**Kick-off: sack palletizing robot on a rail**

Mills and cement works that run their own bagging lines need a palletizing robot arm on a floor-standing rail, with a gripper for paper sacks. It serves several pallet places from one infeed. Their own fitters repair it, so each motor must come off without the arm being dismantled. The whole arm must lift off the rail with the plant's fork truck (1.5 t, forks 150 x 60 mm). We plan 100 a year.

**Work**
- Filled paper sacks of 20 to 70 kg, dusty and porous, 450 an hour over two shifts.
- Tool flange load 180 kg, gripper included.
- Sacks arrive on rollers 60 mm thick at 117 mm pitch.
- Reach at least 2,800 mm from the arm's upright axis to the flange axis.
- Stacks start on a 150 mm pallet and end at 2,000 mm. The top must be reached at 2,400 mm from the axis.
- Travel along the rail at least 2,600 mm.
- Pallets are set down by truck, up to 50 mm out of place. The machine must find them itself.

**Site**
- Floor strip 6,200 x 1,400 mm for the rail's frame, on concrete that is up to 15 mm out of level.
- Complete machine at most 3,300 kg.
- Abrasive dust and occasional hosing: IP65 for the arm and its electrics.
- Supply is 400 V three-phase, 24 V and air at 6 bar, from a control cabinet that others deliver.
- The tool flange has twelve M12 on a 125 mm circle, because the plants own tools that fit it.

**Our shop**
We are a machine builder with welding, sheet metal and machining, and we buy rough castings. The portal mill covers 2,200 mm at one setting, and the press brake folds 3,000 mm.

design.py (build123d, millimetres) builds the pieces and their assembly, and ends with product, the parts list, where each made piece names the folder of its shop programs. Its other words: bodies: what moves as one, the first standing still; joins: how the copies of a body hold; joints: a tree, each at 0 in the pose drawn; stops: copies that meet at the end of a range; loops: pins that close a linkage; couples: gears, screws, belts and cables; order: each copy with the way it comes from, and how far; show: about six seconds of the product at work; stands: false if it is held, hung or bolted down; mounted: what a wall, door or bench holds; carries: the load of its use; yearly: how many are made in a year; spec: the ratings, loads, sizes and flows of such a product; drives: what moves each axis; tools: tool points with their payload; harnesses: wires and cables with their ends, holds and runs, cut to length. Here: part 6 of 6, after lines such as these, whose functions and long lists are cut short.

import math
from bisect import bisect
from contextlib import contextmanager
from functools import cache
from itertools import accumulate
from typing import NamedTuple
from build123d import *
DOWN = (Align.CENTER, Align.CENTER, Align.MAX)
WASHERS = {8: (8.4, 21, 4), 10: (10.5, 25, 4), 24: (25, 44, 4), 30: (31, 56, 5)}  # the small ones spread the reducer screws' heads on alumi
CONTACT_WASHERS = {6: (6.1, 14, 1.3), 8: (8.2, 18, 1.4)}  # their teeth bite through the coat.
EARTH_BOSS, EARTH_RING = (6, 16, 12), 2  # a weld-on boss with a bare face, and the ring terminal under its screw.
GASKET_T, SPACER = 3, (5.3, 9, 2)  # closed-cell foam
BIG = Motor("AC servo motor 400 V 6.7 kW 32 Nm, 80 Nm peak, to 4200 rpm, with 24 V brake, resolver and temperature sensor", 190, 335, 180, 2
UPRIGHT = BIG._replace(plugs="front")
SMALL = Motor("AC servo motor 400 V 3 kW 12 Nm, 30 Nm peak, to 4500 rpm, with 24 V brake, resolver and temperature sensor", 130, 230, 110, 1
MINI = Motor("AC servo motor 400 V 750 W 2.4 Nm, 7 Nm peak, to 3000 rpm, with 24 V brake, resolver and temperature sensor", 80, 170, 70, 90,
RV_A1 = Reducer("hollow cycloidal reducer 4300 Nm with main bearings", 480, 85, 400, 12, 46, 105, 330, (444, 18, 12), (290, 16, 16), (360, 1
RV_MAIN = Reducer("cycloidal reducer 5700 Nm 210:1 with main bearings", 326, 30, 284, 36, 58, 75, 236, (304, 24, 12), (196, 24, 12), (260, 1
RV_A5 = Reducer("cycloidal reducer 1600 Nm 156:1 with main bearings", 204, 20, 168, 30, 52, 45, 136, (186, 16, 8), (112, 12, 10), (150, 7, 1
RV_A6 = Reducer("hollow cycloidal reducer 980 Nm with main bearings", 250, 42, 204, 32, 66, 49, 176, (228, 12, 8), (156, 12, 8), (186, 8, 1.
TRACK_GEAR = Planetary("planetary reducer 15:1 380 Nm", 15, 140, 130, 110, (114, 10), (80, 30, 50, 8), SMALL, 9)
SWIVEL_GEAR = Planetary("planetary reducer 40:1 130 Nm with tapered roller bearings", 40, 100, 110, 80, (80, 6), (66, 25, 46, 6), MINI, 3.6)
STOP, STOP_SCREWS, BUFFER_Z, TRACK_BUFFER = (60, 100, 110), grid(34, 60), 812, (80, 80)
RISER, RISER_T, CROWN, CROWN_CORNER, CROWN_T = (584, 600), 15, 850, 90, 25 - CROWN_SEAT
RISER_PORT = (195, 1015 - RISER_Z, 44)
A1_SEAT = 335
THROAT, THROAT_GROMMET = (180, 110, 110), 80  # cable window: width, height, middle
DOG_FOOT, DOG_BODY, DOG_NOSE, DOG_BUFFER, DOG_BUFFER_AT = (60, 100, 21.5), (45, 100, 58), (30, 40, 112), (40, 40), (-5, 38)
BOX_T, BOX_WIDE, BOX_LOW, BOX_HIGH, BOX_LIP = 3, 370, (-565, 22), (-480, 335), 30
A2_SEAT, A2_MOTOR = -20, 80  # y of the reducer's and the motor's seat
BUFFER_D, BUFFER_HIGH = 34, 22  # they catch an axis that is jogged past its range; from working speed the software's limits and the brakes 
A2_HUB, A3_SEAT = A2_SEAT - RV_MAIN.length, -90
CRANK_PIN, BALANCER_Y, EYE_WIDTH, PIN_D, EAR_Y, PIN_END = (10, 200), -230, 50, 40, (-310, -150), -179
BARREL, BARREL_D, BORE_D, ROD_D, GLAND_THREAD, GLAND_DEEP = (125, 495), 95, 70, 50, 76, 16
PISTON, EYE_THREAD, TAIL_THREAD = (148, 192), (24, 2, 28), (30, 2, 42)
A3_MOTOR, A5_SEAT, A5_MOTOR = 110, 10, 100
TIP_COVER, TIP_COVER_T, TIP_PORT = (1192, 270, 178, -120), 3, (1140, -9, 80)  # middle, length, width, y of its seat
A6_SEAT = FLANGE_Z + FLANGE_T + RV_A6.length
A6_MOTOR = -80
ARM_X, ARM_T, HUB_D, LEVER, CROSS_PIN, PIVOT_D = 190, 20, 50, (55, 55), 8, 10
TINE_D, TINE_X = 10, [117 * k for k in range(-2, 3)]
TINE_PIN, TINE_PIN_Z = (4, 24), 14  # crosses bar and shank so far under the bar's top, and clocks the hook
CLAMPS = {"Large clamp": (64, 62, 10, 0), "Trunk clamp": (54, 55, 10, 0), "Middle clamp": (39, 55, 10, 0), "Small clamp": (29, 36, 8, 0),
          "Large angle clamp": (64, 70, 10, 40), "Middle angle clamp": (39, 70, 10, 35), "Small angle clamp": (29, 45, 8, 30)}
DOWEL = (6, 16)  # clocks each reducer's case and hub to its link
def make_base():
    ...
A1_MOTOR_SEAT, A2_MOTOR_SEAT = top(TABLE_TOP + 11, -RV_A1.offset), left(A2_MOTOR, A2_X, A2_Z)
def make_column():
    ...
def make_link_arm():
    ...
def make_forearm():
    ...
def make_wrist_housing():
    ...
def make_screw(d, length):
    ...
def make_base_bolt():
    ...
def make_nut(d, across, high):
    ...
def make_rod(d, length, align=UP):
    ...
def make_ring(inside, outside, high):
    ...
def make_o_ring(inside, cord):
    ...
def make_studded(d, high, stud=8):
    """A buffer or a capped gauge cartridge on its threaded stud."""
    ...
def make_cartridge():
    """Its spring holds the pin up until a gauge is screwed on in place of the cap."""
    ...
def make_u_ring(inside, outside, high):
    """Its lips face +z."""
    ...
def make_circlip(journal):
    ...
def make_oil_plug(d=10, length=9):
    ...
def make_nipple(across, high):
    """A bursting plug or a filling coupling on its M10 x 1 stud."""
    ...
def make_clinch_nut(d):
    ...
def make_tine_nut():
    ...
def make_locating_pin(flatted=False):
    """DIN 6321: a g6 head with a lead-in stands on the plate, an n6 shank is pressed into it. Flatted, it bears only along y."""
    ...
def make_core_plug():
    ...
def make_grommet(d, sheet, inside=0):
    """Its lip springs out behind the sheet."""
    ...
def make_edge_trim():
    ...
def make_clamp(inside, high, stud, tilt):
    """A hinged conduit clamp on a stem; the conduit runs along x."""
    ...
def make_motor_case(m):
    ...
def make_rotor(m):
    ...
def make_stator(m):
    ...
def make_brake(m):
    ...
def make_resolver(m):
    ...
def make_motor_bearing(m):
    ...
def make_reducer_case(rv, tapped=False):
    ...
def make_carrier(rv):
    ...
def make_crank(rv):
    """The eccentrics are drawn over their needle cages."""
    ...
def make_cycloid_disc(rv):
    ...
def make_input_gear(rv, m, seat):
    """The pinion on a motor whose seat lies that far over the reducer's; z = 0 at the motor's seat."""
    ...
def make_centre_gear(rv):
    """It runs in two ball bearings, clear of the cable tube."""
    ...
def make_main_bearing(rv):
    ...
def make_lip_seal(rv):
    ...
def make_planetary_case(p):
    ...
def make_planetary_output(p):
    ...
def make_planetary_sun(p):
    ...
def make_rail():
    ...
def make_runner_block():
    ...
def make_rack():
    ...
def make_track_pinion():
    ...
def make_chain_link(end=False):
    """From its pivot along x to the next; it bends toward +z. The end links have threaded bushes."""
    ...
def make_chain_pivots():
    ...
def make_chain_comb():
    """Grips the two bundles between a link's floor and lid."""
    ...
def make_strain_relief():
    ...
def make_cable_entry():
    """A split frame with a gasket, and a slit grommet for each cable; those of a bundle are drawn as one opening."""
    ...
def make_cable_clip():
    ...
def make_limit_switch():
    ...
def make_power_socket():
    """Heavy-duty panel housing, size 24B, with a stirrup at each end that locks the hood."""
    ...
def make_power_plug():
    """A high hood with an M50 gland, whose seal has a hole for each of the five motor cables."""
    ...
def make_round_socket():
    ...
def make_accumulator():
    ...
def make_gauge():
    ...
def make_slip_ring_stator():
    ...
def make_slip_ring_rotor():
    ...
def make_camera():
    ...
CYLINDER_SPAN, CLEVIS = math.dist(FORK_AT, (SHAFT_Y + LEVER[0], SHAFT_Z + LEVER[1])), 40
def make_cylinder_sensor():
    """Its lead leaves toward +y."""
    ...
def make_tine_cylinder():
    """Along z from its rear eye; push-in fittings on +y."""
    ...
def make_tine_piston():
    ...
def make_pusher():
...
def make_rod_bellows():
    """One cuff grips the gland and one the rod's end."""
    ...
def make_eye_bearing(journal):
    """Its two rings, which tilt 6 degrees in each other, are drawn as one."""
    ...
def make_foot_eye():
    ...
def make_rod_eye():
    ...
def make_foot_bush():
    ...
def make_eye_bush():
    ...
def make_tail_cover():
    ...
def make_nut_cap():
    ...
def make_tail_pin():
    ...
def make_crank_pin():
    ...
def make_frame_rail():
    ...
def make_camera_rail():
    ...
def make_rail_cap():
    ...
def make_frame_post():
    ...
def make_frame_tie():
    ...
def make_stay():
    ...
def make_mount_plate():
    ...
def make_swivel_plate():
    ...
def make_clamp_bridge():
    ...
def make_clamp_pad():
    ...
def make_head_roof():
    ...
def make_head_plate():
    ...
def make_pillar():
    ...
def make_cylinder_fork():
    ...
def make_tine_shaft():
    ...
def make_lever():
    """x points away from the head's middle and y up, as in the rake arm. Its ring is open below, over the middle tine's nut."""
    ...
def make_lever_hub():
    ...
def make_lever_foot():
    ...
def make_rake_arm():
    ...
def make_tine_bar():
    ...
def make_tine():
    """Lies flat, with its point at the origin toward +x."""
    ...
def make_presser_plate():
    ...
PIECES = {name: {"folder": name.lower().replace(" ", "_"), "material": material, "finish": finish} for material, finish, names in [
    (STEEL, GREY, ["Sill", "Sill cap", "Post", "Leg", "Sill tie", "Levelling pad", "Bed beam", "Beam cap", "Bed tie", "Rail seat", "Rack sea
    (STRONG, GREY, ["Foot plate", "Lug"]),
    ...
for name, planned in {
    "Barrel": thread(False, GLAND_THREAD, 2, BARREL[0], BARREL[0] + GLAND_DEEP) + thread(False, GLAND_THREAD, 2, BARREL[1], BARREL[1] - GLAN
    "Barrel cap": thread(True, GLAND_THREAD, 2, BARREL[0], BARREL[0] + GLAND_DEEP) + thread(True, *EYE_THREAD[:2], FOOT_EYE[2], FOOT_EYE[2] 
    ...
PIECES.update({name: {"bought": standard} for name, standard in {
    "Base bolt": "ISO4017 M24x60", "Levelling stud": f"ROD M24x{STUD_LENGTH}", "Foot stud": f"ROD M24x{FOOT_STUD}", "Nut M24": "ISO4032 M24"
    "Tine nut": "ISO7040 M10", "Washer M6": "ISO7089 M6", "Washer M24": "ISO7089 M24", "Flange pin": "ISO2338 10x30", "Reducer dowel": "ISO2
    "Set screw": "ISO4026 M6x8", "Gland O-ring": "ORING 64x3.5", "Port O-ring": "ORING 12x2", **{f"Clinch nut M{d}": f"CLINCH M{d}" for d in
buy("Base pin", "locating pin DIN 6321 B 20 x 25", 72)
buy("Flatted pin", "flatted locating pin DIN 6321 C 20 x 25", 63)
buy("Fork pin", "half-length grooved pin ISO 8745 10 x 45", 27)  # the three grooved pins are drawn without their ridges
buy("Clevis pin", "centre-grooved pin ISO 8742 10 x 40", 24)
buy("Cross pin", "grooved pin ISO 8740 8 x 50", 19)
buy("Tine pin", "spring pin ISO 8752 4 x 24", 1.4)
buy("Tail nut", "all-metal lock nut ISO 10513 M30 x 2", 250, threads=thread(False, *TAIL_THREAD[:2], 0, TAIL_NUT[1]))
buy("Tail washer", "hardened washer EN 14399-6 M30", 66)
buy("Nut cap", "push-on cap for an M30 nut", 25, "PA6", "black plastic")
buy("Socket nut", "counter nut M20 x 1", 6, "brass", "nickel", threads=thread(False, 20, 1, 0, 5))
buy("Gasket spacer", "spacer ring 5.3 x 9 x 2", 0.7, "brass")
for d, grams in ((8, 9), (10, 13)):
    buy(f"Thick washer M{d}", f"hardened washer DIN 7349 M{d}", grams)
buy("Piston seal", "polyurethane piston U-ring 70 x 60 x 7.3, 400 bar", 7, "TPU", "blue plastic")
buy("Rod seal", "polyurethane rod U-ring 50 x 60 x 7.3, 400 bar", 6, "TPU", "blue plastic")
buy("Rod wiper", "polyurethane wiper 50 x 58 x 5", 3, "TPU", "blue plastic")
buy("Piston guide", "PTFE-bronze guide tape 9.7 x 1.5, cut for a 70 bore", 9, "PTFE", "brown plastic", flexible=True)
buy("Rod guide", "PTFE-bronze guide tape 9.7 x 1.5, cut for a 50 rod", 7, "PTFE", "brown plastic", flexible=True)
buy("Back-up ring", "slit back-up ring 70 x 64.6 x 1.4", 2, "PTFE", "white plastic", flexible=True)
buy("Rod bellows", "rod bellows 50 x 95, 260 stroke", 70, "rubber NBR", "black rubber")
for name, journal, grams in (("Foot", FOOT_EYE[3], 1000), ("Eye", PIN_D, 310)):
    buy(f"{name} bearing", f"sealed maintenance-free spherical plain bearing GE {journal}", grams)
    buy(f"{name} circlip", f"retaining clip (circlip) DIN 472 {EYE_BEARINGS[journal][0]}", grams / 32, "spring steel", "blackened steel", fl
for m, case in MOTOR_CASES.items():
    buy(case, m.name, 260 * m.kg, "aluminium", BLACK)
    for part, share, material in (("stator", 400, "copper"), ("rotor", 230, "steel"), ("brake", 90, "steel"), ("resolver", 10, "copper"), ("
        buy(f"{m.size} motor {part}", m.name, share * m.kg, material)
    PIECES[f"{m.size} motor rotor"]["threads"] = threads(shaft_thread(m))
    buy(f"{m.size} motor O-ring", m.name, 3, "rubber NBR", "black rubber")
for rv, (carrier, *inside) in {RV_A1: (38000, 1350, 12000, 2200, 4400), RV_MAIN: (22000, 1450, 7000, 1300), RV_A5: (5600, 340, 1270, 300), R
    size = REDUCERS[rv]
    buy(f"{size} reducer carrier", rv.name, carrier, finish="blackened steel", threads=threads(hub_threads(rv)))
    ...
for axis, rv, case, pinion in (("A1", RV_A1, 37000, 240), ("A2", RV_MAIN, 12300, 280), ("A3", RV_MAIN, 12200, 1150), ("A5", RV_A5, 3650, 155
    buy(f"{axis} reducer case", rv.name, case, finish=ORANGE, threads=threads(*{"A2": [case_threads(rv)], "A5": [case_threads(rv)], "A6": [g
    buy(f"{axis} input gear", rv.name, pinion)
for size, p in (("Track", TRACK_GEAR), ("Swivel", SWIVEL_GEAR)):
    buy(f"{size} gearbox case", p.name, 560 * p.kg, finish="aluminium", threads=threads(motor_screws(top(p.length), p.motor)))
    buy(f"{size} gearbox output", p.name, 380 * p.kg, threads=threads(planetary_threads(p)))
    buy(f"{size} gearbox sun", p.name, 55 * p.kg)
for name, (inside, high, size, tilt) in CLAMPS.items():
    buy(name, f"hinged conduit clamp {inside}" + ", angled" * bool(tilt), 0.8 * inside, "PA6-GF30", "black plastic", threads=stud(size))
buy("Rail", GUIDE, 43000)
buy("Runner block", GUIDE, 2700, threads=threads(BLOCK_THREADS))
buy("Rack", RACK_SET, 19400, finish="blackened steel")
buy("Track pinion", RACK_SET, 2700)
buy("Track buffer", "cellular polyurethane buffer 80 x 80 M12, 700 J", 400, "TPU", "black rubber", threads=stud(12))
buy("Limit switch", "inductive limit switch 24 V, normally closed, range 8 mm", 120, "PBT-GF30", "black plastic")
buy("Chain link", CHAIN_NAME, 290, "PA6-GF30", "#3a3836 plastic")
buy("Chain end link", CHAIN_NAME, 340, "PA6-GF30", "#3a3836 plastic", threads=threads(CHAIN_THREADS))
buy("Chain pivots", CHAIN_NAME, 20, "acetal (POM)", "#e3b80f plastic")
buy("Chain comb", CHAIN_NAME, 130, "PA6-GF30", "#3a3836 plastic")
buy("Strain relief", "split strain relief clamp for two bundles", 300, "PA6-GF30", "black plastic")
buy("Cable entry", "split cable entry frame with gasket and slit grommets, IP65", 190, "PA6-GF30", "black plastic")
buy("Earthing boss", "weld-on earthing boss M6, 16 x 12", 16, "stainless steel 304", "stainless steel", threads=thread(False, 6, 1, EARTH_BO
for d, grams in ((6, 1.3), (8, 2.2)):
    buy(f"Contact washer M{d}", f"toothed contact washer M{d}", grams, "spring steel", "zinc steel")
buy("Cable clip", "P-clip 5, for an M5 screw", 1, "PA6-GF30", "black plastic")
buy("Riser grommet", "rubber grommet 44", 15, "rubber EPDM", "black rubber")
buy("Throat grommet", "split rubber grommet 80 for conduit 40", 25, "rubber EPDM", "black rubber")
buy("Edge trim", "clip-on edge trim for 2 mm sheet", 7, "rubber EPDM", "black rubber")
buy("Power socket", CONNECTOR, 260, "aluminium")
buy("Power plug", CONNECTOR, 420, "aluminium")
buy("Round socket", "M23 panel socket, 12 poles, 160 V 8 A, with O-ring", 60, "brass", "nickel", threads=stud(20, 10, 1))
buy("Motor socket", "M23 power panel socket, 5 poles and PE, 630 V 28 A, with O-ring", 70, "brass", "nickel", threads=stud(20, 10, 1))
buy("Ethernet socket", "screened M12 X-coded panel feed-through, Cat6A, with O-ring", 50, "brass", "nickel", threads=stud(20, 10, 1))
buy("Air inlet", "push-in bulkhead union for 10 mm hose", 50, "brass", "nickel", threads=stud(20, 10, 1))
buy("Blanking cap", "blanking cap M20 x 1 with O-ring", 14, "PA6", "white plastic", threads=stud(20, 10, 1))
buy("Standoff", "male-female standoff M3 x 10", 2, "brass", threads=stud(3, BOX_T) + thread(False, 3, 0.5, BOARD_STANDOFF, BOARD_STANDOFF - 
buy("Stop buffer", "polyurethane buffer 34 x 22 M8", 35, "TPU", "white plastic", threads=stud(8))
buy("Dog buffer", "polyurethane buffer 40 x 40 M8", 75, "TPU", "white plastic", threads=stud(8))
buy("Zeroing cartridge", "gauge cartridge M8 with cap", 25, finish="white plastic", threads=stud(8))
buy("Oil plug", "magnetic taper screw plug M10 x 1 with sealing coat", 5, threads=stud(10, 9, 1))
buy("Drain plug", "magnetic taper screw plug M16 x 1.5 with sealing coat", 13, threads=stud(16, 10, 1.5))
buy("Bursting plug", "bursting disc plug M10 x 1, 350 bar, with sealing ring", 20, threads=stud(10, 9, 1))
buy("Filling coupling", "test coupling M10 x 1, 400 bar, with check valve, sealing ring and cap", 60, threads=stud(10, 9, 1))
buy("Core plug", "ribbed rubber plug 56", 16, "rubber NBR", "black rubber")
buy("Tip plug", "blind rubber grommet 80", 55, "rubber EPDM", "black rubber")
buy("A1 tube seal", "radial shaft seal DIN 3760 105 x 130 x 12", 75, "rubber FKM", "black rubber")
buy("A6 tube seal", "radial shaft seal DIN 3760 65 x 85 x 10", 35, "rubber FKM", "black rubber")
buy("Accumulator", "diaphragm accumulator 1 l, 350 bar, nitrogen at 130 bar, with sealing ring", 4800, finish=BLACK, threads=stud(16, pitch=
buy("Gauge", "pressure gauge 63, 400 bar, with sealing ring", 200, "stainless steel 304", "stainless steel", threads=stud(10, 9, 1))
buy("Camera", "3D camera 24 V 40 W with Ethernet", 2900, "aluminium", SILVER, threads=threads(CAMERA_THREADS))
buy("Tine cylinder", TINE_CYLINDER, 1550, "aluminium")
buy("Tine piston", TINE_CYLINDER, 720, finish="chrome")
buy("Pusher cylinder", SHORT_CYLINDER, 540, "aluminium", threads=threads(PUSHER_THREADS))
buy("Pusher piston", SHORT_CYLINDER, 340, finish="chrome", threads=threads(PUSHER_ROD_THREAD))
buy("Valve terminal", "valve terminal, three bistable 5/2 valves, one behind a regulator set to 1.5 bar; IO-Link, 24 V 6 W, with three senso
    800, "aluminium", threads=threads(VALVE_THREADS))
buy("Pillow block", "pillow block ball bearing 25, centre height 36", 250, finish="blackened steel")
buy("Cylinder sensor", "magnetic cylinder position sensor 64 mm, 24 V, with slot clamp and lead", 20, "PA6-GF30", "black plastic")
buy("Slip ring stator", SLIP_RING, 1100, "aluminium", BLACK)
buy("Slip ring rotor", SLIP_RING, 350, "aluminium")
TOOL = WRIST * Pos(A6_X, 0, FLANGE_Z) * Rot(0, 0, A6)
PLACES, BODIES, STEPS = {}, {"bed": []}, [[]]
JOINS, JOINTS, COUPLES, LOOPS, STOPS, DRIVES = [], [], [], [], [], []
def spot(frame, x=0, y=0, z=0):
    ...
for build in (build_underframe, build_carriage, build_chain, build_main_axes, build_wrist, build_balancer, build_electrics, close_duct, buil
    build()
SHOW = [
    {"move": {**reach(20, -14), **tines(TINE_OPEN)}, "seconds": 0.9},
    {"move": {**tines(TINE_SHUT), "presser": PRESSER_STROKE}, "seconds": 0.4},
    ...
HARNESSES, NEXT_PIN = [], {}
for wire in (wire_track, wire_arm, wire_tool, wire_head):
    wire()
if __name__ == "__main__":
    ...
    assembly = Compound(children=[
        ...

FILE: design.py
        *[place * make_lug() for place in PLACES["Lug"]],  # Lug
        *[place * make_rail_seat() for place in PLACES["Rail seat"]],  # Rail seat
        *[place * make_stop_seat() for place in PLACES["Stop seat"]],  # Stop seat
        *[place * make_beam_cap() for place in PLACES["Beam cap"]],  # Beam cap
        *[place * make_rail() for place in PLACES["Rail"]],  # Rail
        *[place * make_runner_block() for place in PLACES["Runner block"]],  # Runner block
        *[place * make_stop_post() for place in PLACES["Stop post"]],  # Stop post
        *[place * make_studded(*TRACK_BUFFER, 12) for place in PLACES["Track buffer"]],  # Track buffer
        *[place * make_rack() for place in PLACES["Rack"]],  # Rack
        *[place * make_deck() for place in PLACES["Deck"]],  # Deck
        *[place * make_striker_plate() for place in PLACES["Striker plate"]],  # Striker plate
        *[place * make_riser_end() for place in PLACES["Riser end"]],  # Riser end
        *[place * make_riser_side() for place in PLACES["Riser side"]],  # Riser side
        *[place * make_gusset() for place in PLACES["Gusset"]],  # Gusset
        *[place * make_chain_shelf() for place in PLACES["Chain shelf"]],  # Chain shelf
        *[place * make_crown_plate() for place in PLACES["Crown plate"]],  # Crown plate
        *[place * make_grommet(RISER_PORT[2], RISER_T, RISER_PORT[2] - 8) for place in PLACES["Riser grommet"]],  # Riser grommet
        *[place * make_locating_pin() for place in PLACES["Base pin"]],  # Base pin
        *[place * make_locating_pin(flatted=True) for place in PLACES["Flatted pin"]],  # Flatted pin
        *[place * make_planetary_case(TRACK_GEAR) for place in PLACES["Track gearbox case"]],  # Track gearbox case
        *[place * make_planetary_output(TRACK_GEAR) for place in PLACES["Track gearbox output"]],  # Track gearbox output
        *[place * make_planetary_sun(TRACK_GEAR) for place in PLACES["Track gearbox sun"]],  # Track gearbox sun
        *[place * make_track_pinion() for place in PLACES["Track pinion"]],  # Track pinion
        *[place * make_motor_case(SMALL) for place in PLACES["Wrist motor case"]],  # Wrist motor case
        *[place * make_rotor(SMALL) for place in PLACES["Wrist motor rotor"]],  # Wrist motor rotor
        *[place * make_stator(SMALL) for place in PLACES["Wrist motor stator"]],  # Wrist motor stator
        *[place * make_brake(SMALL) for place in PLACES["Wrist motor brake"]],  # Wrist motor brake
        *[place * make_resolver(SMALL) for place in PLACES["Wrist motor resolver"]],  # Wrist motor resolver
        *[place * make_motor_bearing(SMALL) for place in PLACES["Wrist motor bearing"]],  # Wrist motor bearing
        *[place * make_o_ring(SMALL.spigot - 11, 3) for place in PLACES["Wrist motor O-ring"]],  # Wrist motor O-ring
        *[place * make_limit_switch() for place in PLACES["Limit switch"]],  # Limit switch
        *[place * make_cable_clip() for place in PLACES["Cable clip"]],  # Cable clip
        *[place * make_chain_tray() for place in PLACES["Chain tray"]],  # Chain tray
        *[place * make_inlet_plate() for place in PLACES["Inlet plate"]],  # Inlet plate
        *[place * make_inlet_wall() for place in PLACES["Inlet wall"]],  # Inlet wall
        *[place * make_inlet_rim() for place in PLACES["Inlet rim"]],  # Inlet rim
        *[place * make_inlet_gasket() for place in PLACES["Inlet gasket"]],  # Inlet gasket
        *[place * make_inlet_lid() for place in PLACES["Inlet lid"]],  # Inlet lid
        *[place * make_cable_entry() for place in PLACES["Cable entry"]],  # Cable entry

        *[place * make_ring(*EARTH_BOSS) for place in PLACES["Earthing boss"]],  # Earthing boss
        *[place * make_ring(*CONTACT_WASHERS[6]) for place in PLACES["Contact washer M6"]],  # Contact washer M6
        *[place * make_ring(*CONTACT_WASHERS[8]) for place in PLACES["Contact washer M8"]],  # Contact washer M8
        *[place * make_clinch_nut(4) for place in PLACES["Clinch nut M4"]],  # Clinch nut M4
        *[place * make_clinch_nut(6) for place in PLACES["Clinch nut M6"]],  # Clinch nut M6
        *[place * make_edge_trim() for place in PLACES["Edge trim"]],  # Edge trim
        *[place * make_power_socket() for place in PLACES["Power socket"]],  # Power socket
        *[place * make_strain_relief() for place in PLACES["Strain relief"]],  # Strain relief
        *[place * make_chain_link(end=True) for place in PLACES["Chain end link"]],  # Chain end link
        *[place * make_chain_pivots() for place in PLACES["Chain pivots"]],  # Chain pivots
        *[place * make_chain_comb() for place in PLACES["Chain comb"]],  # Chain comb
        *[place * make_chain_link() for place in PLACES["Chain link"]],  # Chain link
        *[place * make_duct_hood() for place in PLACES["Duct hood"]],  # Duct hood
        *[place * make_far_cover() for place in PLACES["Far cover"]],  # Far cover
        *[place * make_near_cover() for place in PLACES["Near cover"]],  # Near cover
        *[place * make_ring(6.4, 12, 1.6) for place in PLACES["Washer M6"]],  # Washer M6
        *[place * make_column() for place in PLACES["Column"]],  # Column
        *[place * make_tube_seal(RV_A1) for place in PLACES["A1 tube seal"]],  # A1 tube seal
        *[place * make_reducer_case(RV_A1) for place in PLACES["A1 reducer case"]],  # A1 reducer case
        *[place * make_carrier(RV_A1) for place in PLACES["A1 reducer carrier"]],  # A1 reducer carrier
        *[place * make_input_gear(RV_A1, BIG, A1_MOTOR_SEAT.origin.Z - A1_SEAT) for place in PLACES["A1 input gear"]],  # A1 input gear
        *[place * make_main_bearing(RV_A1) for place in PLACES["A1 output bearing"]],  # A1 output bearing
        *[place * make_lip_seal(RV_A1) for place in PLACES["A1 lip seal"]],  # A1 lip seal
        *[place * make_o_ring(RV_A1.spigot - 5, 3) for place in PLACES["A1 reducer O-ring"]],  # A1 reducer O-ring
        *[place * make_centre_gear(RV_A1) for place in PLACES["A1 centre gear"]],  # A1 centre gear
        *[place * make_ring(*RV_A1.ball) for place in PLACES["A1 gear ball bearing"]],  # A1 gear ball bearing
        *[place * make_crank(RV_A1) for place in PLACES["A1 crank"]],  # A1 crank
        *[place * make_cycloid_disc(RV_A1) for place in PLACES["A1 cycloid disc"]],  # A1 cycloid disc
        *[place * make_a1_cable_tube() for place in PLACES["A1 cable tube"]],  # A1 cable tube
        *[place * make_base() for place in PLACES["Base"]],  # Base
        *[place * make_clamp(*CLAMPS["Trunk clamp"]) for place in PLACES["Trunk clamp"]],  # Trunk clamp
        *[place * make_base_bolt() for place in PLACES["Base bolt"]],  # Base bolt
        *[place * make_ring(*WASHERS[24]) for place in PLACES["Washer M24"]],  # Washer M24
        *[place * make_stop_dog() for place in PLACES["Stop dog"]],  # Stop dog
        *[place * make_dog_keeper() for place in PLACES["Dog keeper"]],  # Dog keeper
        *[place * make_studded(*DOG_BUFFER) for place in PLACES["Dog buffer"]],  # Dog buffer
        *[place * make_oil_plug(16, 10) for place in PLACES["Drain plug"]],  # Drain plug
        *[place * make_rod(*DOWEL) for place in PLACES["Reducer dowel"]],  # Reducer dowel
        *[place * make_motor_case(UPRIGHT) for place in PLACES["A1 motor case"]],  # A1 motor case
        *[place * make_rotor(BIG) for place in PLACES["Main motor rotor"]],  # Main motor rotor
        *[place * make_stator(BIG) for place in PLACES["Main motor stator"]],  # Main motor stator
        *[place * make_brake(BIG) for place in PLACES["Main motor brake"]],  # Main motor brake
        *[place * make_resolver(BIG) for place in PLACES["Main motor resolver"]],  # Main motor resolver
        *[place * make_motor_bearing(BIG) for place in PLACES["Main motor bearing"]],  # Main motor bearing
        *[place * make_o_ring(BIG.spigot - 11, 3) for place in PLACES["Main motor O-ring"]],  # Main motor O-ring
        *[place * make_reducer_case(RV_MAIN, tapped=True) for place in PLACES["A2 reducer case"]],  # A2 reducer case
        *[place * make_carrier(RV_MAIN) for place in PLACES["Main reducer carrier"]],  # Main reducer carrier
        *[place * make_input_gear(RV_MAIN, BIG, A2_MOTOR - A2_SEAT) for place in PLACES["A2 input gear"]],  # A2 input gear
        *[place * make_main_bearing(RV_MAIN) for place in PLACES["Main output bearing"]],  # Main output bearing
        *[place * make_lip_seal(RV_MAIN) for place in PLACES["Main lip seal"]],  # Main lip seal
        *[place * make_o_ring(RV_MAIN.spigot - 5, 3) for place in PLACES["Main reducer O-ring"]],  # Main reducer O-ring
        *[place * make_crank(RV_MAIN) for place in PLACES["Main crank"]],  # Main crank
        *[place * make_cycloid_disc(RV_MAIN) for place in PLACES["Main cycloid disc"]],  # Main cycloid disc
        *[place * make_oil_plug() for place in PLACES["Oil plug"]],  # Oil plug
        *[place * make_studded(BUFFER_D, BUFFER_HIGH) for place in PLACES["Stop buffer"]],  # Stop buffer
        *[place * make_cartridge() for place in PLACES["Zeroing cartridge"]],  # Zeroing cartridge
        *[place * make_link_arm() for place in PLACES["Link arm"]],  # Link arm
        *[place * make_motor_case(BIG) for place in PLACES["Main motor case"]],  # Main motor case
        *[place * make_core_plug() for place in PLACES["Core plug"]],  # Core plug
        *[place * make_forearm() for place in PLACES["Forearm"]],  # Forearm
        *[place * make_reducer_case(RV_MAIN) for place in PLACES["A3 reducer case"]],  # A3 reducer case
        *[place * make_input_gear(RV_MAIN, BIG, A3_MOTOR - A3_SEAT) for place in PLACES["A3 input gear"]],  # A3 input gear
        *[place * make_reducer_case(RV_A5, tapped=True) for place in PLACES["A5 reducer case"]],  # A5 reducer case
        *[place * make_carrier(RV_A5) for place in PLACES["A5 reducer carrier"]],  # A5 reducer carrier
        *[place * make_input_gear(RV_A5, SMALL, A5_MOTOR - A5_SEAT) for place in PLACES["A5 input gear"]],  # A5 input gear
        *[place * make_main_bearing(RV_A5) for place in PLACES["A5 output bearing"]],  # A5 output bearing
        *[place * make_lip_seal(RV_A5) for place in PLACES["A5 lip seal"]],  # A5 lip seal
        *[place * make_o_ring(RV_A5.spigot - 5, 3) for place in PLACES["A5 reducer O-ring"]],  # A5 reducer O-ring
        *[place * make_crank(RV_A5) for place in PLACES["A5 crank"]],  # A5 crank
        *[place * make_cycloid_disc(RV_A5) for place in PLACES["A5 cycloid disc"]],  # A5 cycloid disc
        *[place * make_tip_gasket() for place in PLACES["Tip gasket"]],  # Tip gasket
        *[place * make_ring(*SPACER) for place in PLACES["Gasket spacer"]],  # Gasket spacer
        *[place * make_tip_cover() for place in PLACES["Tip cover"]],  # Tip cover
        *[place * make_grommet(TIP_PORT[2], TIP_COVER_T) for place in PLACES["Tip plug"]],  # Tip plug
        *[place * make_ring(*WASHERS[10]) for place in PLACES["Thick washer M10"]],  # Thick washer M10
        *[place * make_ring(*WASHERS[8]) for place in PLACES["Thick washer M8"]],  # Thick washer M8
        *[place * make_clamp_plate() for place in PLACES["Clamp plate"]],  # Clamp plate
        *[place * make_wrist_housing() for place in PLACES["Wrist housing"]],  # Wrist housing
        *[place * make_tube_seal(RV_A6) for place in PLACES["A6 tube seal"]],  # A6 tube seal
        *[place * make_reducer_case(RV_A6) for place in PLACES["A6 reducer case"]],  # A6 reducer case
        *[place * make_carrier(RV_A6) for place in PLACES["A6 reducer carrier"]],  # A6 reducer carrier
        *[place * make_input_gear(RV_A6, SMALL, A6_MOTOR - A6_SEAT) for place in PLACES["A6 input gear"]],  # A6 input gear
        *[place * make_main_bearing(RV_A6) for place in PLACES["A6 output bearing"]],  # A6 output bearing
        *[place * make_lip_seal(RV_A6) for place in PLACES["A6 lip seal"]],  # A6 lip seal
        *[place * make_o_ring(RV_A6.spigot - 5, 3) for place in PLACES["A6 reducer O-ring"]],  # A6 reducer O-ring
        *[place * make_centre_gear(RV_A6) for place in PLACES["A6 centre gear"]],  # A6 centre gear
        *[place * make_ring(*RV_A6.ball) for place in PLACES["A6 gear ball bearing"]],  # A6 gear ball bearing
        *[place * make_crank(RV_A6) for place in PLACES["A6 crank"]],  # A6 crank
        *[place * make_cycloid_disc(RV_A6) for place in PLACES["A6 cycloid disc"]],  # A6 cycloid disc
        *[place * make_a6_cable_tube() for place in PLACES["A6 cable tube"]],  # A6 cable tube
        *[place * make_tool_flange() for place in PLACES["Tool flange"]],  # Tool flange
        *[place * make_rod(10, 30) for place in PLACES["Flange pin"]],  # Flange pin
        *[place * make_slip_ring_stator() for place in PLACES["Slip ring stator"]],  # Slip ring stator
        *[place * make_slip_ring_rotor() for place in PLACES["Slip ring rotor"]],  # Slip ring rotor
        *[place * make_barrel() for place in PLACES["Barrel"]],  # Barrel
        *[place * make_manifold() for place in PLACES["Manifold"]],  # Manifold
        *[place * make_piston() for place in PLACES["Piston"]],  # Piston
        *[place * make_piston_rod() for place in PLACES["Piston rod"]],  # Piston rod
        *[place * make_u_ring(*PISTON_SEAL) for place in PLACES["Piston seal"]],  # Piston seal
        *[place * make_gland() for place in PLACES["Gland"]],  # Gland
        *[place * make_u_ring(*ROD_SEAL) for place in PLACES["Rod seal"]],  # Rod seal
        *[place * make_u_ring(*ROD_WIPER) for place in PLACES["Rod wiper"]],  # Rod wiper
        *[place * make_ring(BORE_D - 2 * GUIDE_BAND[0], BORE_D - 0.06, GUIDE_BAND[1] - 0.2) for place in PLACES["Piston guide"]],  # Piston guide
        *[place * make_ring(ROD_D + 0.06, ROD_D + 2 * GUIDE_BAND[0], GUIDE_BAND[1] - 0.2) for place in PLACES["Rod guide"]],  # Rod guide
        *[place * make_ring(GLAND_GROOVE[0], BORE_D, BACK_UP) for place in PLACES["Back-up ring"]],  # Back-up ring
        *[place * make_o_ring(64, 3.5) for place in PLACES["Gland O-ring"]],  # Gland O-ring
        *[place * make_o_ring(12, 2) for place in PLACES["Port O-ring"]],  # Port O-ring
        *[place * make_manifold_saddle() for place in PLACES["Manifold saddle"]],  # Manifold saddle
        *[place * make_rod_bellows() for place in PLACES["Rod bellows"]],  # Rod bellows
        *[place * make_eye_bearing(FOOT_EYE[3]) for place in PLACES["Foot bearing"]],  # Foot bearing
        *[place * make_eye_bearing(PIN_D) for place in PLACES["Eye bearing"]],  # Eye bearing
        *[place * make_circlip(FOOT_EYE[3]) for place in PLACES["Foot circlip"]],  # Foot circlip
        *[place * make_circlip(PIN_D) for place in PLACES["Eye circlip"]],  # Eye circlip
        *[place * make_nipple(14, 8) for place in PLACES["Bursting plug"]],  # Bursting plug
        *[place * make_tail_cover() for place in PLACES["Tail cover"]],  # Tail cover
        *[place * make_barrel_cap() for place in PLACES["Barrel cap"]],  # Barrel cap
        *[place * make_foot_eye() for place in PLACES["Foot eye"]],  # Foot eye
        *[place * make_foot_bush() for place in PLACES["Foot bush"]],  # Foot bush
        *[place * make_rod(6, 8, DOWN) for place in PLACES["Set screw"]],  # Set screw
        *[place * make_rod_eye() for place in PLACES["Rod eye"]],  # Rod eye
        *[place * make_eye_bush() for place in PLACES["Eye bush"]],  # Eye bush
        *[place * make_accumulator() for place in PLACES["Accumulator"]],  # Accumulator
        *[place * make_gauge() for place in PLACES["Gauge"]],  # Gauge
        *[place * make_nipple(17, 30) for place in PLACES["Filling coupling"]],  # Filling coupling
        *[place * make_tail_pin() for place in PLACES["Tail pin"]],  # Tail pin
        *[place * make_crank_pin() for place in PLACES["Crank pin"]],  # Crank pin
        *[place * make_ring(*WASHERS[30]) for place in PLACES["Tail washer"]],  # Tail washer
        *[place * make_nut(TAIL_THREAD[0], *TAIL_NUT) for place in PLACES["Tail nut"]],  # Tail nut
        *[place * make_nut_cap() for place in PLACES["Nut cap"]],  # Nut cap
        *[place * make_conduit_guide() for place in PLACES["Conduit guide"]],  # Conduit guide
        *[place * make_clamp(*CLAMPS["Large clamp"]) for place in PLACES["Large clamp"]],  # Large clamp
        *[place * make_clamp(*CLAMPS["Middle clamp"]) for place in PLACES["Middle clamp"]],  # Middle clamp
        *[place * make_clamp(*CLAMPS["Large angle clamp"]) for place in PLACES["Large angle clamp"]],  # Large angle clamp
        *[place * make_clamp(*CLAMPS["Middle angle clamp"]) for place in PLACES["Middle angle clamp"]],  # Middle angle clamp
        *[place * make_clamp(*CLAMPS["Small clamp"]) for place in PLACES["Small clamp"]],  # Small clamp
        *[place * make_box_wrap() for place in PLACES["Box wrap"]],  # Box wrap
        *[place * make_clinch_nut(5) for place in PLACES["Clinch nut M5"]],  # Clinch nut M5
        *[place * make_box_side() for place in PLACES["Box side"]],  # Box side
        *[place * make_grommet(THROAT_GROMMET, BOX_T, CLAMPS["Trunk clamp"][0] - 1) for place in PLACES["Throat grommet"]],  # Throat grommet
        *[place * make_throat_plate() for place in PLACES["Throat plate"]],  # Throat plate
        *[place * make_standoff() for place in PLACES["Standoff"]],  # Standoff
        *[place * make_converter_board() for place in PLACES["Converter board"]],  # Converter board
        *[place * make_panel_gasket() for place in PLACES["Panel gasket"]],  # Panel gasket
        *[place * make_box_panel() for place in PLACES["Box panel"]],  # Box panel
        *[place * make_round_socket() for place in PLACES["Blanking cap"]],  # Blanking cap
        *[place * make_round_socket() for place in PLACES["Round socket"]],  # Round socket
        *[place * make_round_socket() for place in PLACES["Motor socket"]],  # Motor socket
        *[place * make_round_socket() for place in PLACES["Ethernet socket"]],  # Ethernet socket
        *[place * make_round_socket() for place in PLACES["Air inlet"]],  # Air inlet
        *[place * make_nut(20, 24, 5) for place in PLACES["Socket nut"]],  # Socket nut
        *[place * make_lid_gasket() for place in PLACES["Lid gasket"]],  # Lid gasket
        *[place * make_converter_lid() for place in PLACES["Converter lid"]],  # Converter lid
        *[place * make_power_plug() for place in PLACES["Power plug"]],  # Power plug
        *[place * make_camera_rail() for place in PLACES["Camera rail"]],  # Camera rail
        *[place * make_frame_tie() for place in PLACES["Frame tie"]],  # Frame tie
        *[place * make_swivel_plate() for place in PLACES["Swivel plate"]],  # Swivel plate
        *[place * make_frame_rail() for place in PLACES["Frame rail"]],  # Frame rail
        *[place * make_frame_post() for place in PLACES["Frame post"]],  # Frame post
        *[place * make_stay() for place in PLACES["Stay"]],  # Stay
        *[place * make_rail_cap() for place in PLACES["Rail cap"]],  # Rail cap
        *[place * make_mount_plate() for place in PLACES["Mount plate"]],  # Mount plate
        *[place * make_clamp_bridge() for place in PLACES["Clamp bridge"]],  # Clamp bridge
        *[place * make_clamp_pad() for place in PLACES["Clamp pad"]],  # Clamp pad
        *[place * make_camera() for place in PLACES["Camera"]],  # Camera
        *[place * make_planetary_case(SWIVEL_GEAR) for place in PLACES["Swivel gearbox case"]],  # Swivel gearbox case
        *[place * make_planetary_output(SWIVEL_GEAR) for place in PLACES["Swivel gearbox output"]],  # Swivel gearbox output
        *[place * make_planetary_sun(SWIVEL_GEAR) for place in PLACES["Swivel gearbox sun"]],  # Swivel gearbox sun
        *[place * make_motor_case(MINI) for place in PLACES["Swivel motor case"]],  # Swivel motor case
        *[place * make_rotor(MINI) for place in PLACES["Swivel motor rotor"]],  # Swivel motor rotor
        *[place * make_stator(MINI) for place in PLACES["Swivel motor stator"]],  # Swivel motor stator
        *[place * make_brake(MINI) for place in PLACES["Swivel motor brake"]],  # Swivel motor brake
        *[place * make_resolver(MINI) for place in PLACES["Swivel motor resolver"]],  # Swivel motor resolver
        *[place * make_motor_bearing(MINI) for place in PLACES["Swivel motor bearing"]],  # Swivel motor bearing
        *[place * make_o_ring(MINI.spigot - 11, 3) for place in PLACES["Swivel motor O-ring"]],  # Swivel motor O-ring
        *[place * make_head_roof() for place in PLACES["Head roof"]],  # Head roof
        *[place * make_pillar() for place in PLACES["Pillar"]],  # Pillar
        *[place * make_cylinder_fork() for place in PLACES["Cylinder fork"]],  # Cylinder fork
        *[place * make_tine_cylinder() for place in PLACES["Tine cylinder"]],  # Tine cylinder
        *[place * make_tine_piston() for place in PLACES["Tine piston"]],  # Tine piston
        *[place * make_rod(PIVOT_D, 45) for place in PLACES["Fork pin"]],  # Fork pin
        *[place * make_head_plate() for place in PLACES["Head plate"]],  # Head plate
        *[place * make_pusher() for place in PLACES["Pusher cylinder"]],  # Pusher cylinder
        *[place * make_pusher_piston() for place in PLACES["Pusher piston"]],  # Pusher piston
        *[place * make_valve_terminal() for place in PLACES["Valve terminal"]],  # Valve terminal
        *[place * make_presser_plate() for place in PLACES["Presser plate"]],  # Presser plate
        *[place * make_clamp(*CLAMPS["Small angle clamp"]) for place in PLACES["Small angle clamp"]],  # Small angle clamp
        *[place * make_tine_bar() for place in PLACES["Tine bar"]],  # Tine bar
        *[place * make_rake_arm() for place in PLACES["Rake arm"]],  # Rake arm
        *[place * make_tine() for place in PLACES["Tine"]],  # Tine
        *[place * make_tine_nut() for place in PLACES["Tine nut"]],  # Tine nut
        *[place * make_pillow_block() for place in PLACES["Pillow block"]],  # Pillow block
        *[place * make_lever() for place in PLACES["Lever"]],  # Lever
        *[place * make_lever_hub() for place in PLACES["Lever hub"]],  # Lever hub
        *[place * make_lever_foot() for place in PLACES["Lever foot"]],  # Lever foot
        *[place * make_tine_shaft() for place in PLACES["Tine shaft"]],  # Tine shaft
        *[place * make_rod(CROSS_PIN, HUB_D) for place in PLACES["Cross pin"]],  # Cross pin
        *[place * make_ring(2.4, TINE_PIN[0] + 0.08, TINE_PIN[1]) for place in PLACES["Tine pin"]],  # Tine pin
        *[place * make_cylinder_sensor() for place in PLACES["Cylinder sensor"]],  # Cylinder sensor
        *[place * make_rod(PIVOT_D, CLEVIS) for place in PLACES["Clevis pin"]],  # Clevis pin
        *[place * make_screw(3, 6) for place in PLACES["Screw M3x6"]],  # Screw M3x6
        *[place * make_screw(4, 6) for place in PLACES["Screw M4x6"]],  # Screw M4x6
        *[place * make_screw(4, 8) for place in PLACES["Screw M4x8"]],  # Screw M4x8
        *[place * make_screw(4, 10) for place in PLACES["Screw M4x10"]],  # Screw M4x10
        *[place * make_screw(5, 10) for place in PLACES["Screw M5x10"]],  # Screw M5x10
        *[place * make_screw(5, 14) for place in PLACES["Screw M5x14"]],  # Screw M5x14
        *[place * make_screw(5, 16) for place in PLACES["Screw M5x16"]],  # Screw M5x16
        *[place * make_screw(5, 20) for place in PLACES["Screw M5x20"]],  # Screw M5x20
        *[place * make_screw(6, 10) for place in PLACES["Screw M6x10"]],  # Screw M6x10
        *[place * make_screw(6, 12) for place in PLACES["Screw M6x12"]],  # Screw M6x12
        *[place * make_screw(6, 14) for place in PLACES["Screw M6x14"]],  # Screw M6x14
        *[place * make_screw(6, 16) for place in PLACES["Screw M6x16"]],  # Screw M6x16
        *[place * make_screw(6, 20) for place in PLACES["Screw M6x20"]],  # Screw M6x20
        *[place * make_screw(6, 25) for place in PLACES["Screw M6x25"]],  # Screw M6x25
        *[place * make_screw(6, 35) for place in PLACES["Screw M6x35"]],  # Screw M6x35
        *[place * make_screw(8, 16) for place in PLACES["Screw M8x16"]],  # Screw M8x16
        *[place * make_screw(8, 20) for place in PLACES["Screw M8x20"]],  # Screw M8x20
        *[place * make_screw(8, 25) for place in PLACES["Screw M8x25"]],  # Screw M8x25
        *[place * make_screw(8, 30) for place in PLACES["Screw M8x30"]],  # Screw M8x30
        *[place * make_screw(8, 35) for place in PLACES["Screw M8x35"]],  # Screw M8x35
        *[place * make_screw(8, 45) for place in PLACES["Screw M8x45"]],  # Screw M8x45
        *[place * make_screw(8, 60) for place in PLACES["Screw M8x60"]],  # Screw M8x60
        *[place * make_screw(8, 80) for place in PLACES["Screw M8x80"]],  # Screw M8x80
        *[place * make_screw(8, 100) for place in PLACES["Screw M8x100"]],  # Screw M8x100
        *[place * make_screw(10, 35) for place in PLACES["Screw M10x35"]],  # Screw M10x35
        *[place * make_screw(10, 40) for place in PLACES["Screw M10x40"]],  # Screw M10x40
        *[place * make_screw(12, 35) for place in PLACES["Screw M12x35"]],  # Screw M12x35
        *[place * make_screw(12, 40) for place in PLACES["Screw M12x40"]],  # Screw M12x40
        *[place * make_screw(12, 45) for place in PLACES["Screw M12x45"]],  # Screw M12x45
        *[place * make_screw(12, 65) for place in PLACES["Screw M12x65"]],  # Screw M12x65
        *[place * make_screw(12, 110) for place in PLACES["Screw M12x110"]],  # Screw M12x110
        *[place * make_screw(12, 130) for place in PLACES["Screw M12x130"]],  # Screw M12x130
        *[place * make_screw(16, 55) for place in PLACES["Screw M16x55"]],  # Screw M16x55
    ])

product = {
    "name": "Bag palletizing robot on a track",
    "yearly": 100,
    "pieces": PIECES, "bodies": BODIES, "joins": JOINS, "joints": JOINTS, "stops": STOPS, "loops": LOOPS, "couples": COUPLES, "drives": DRIVES,
    "tools": [{"on": "Tool flange-1", "at": spot(TOOL), "payload_kg": 180}],
    "carries": [{"on": [f"Tine-{k + 1}" for k in range(2 * len(TINE_X))], "newtons": 700}],
    "harnesses": HARNESSES, "order": STEPS[0], "show": SHOW,
    "stands": False, "mounted": [f"{piece}-{k + 1}" for piece in ("Foot plate", "Foot stud") for k in range(len(PLACES[piece]))],
    "spec": {"grams": 2923000, "volts": 400, "mates": [["Tool flange-1", "PCD 125"]], "loads": [{"in": "Barrel-1", "bar": 266}]},
}
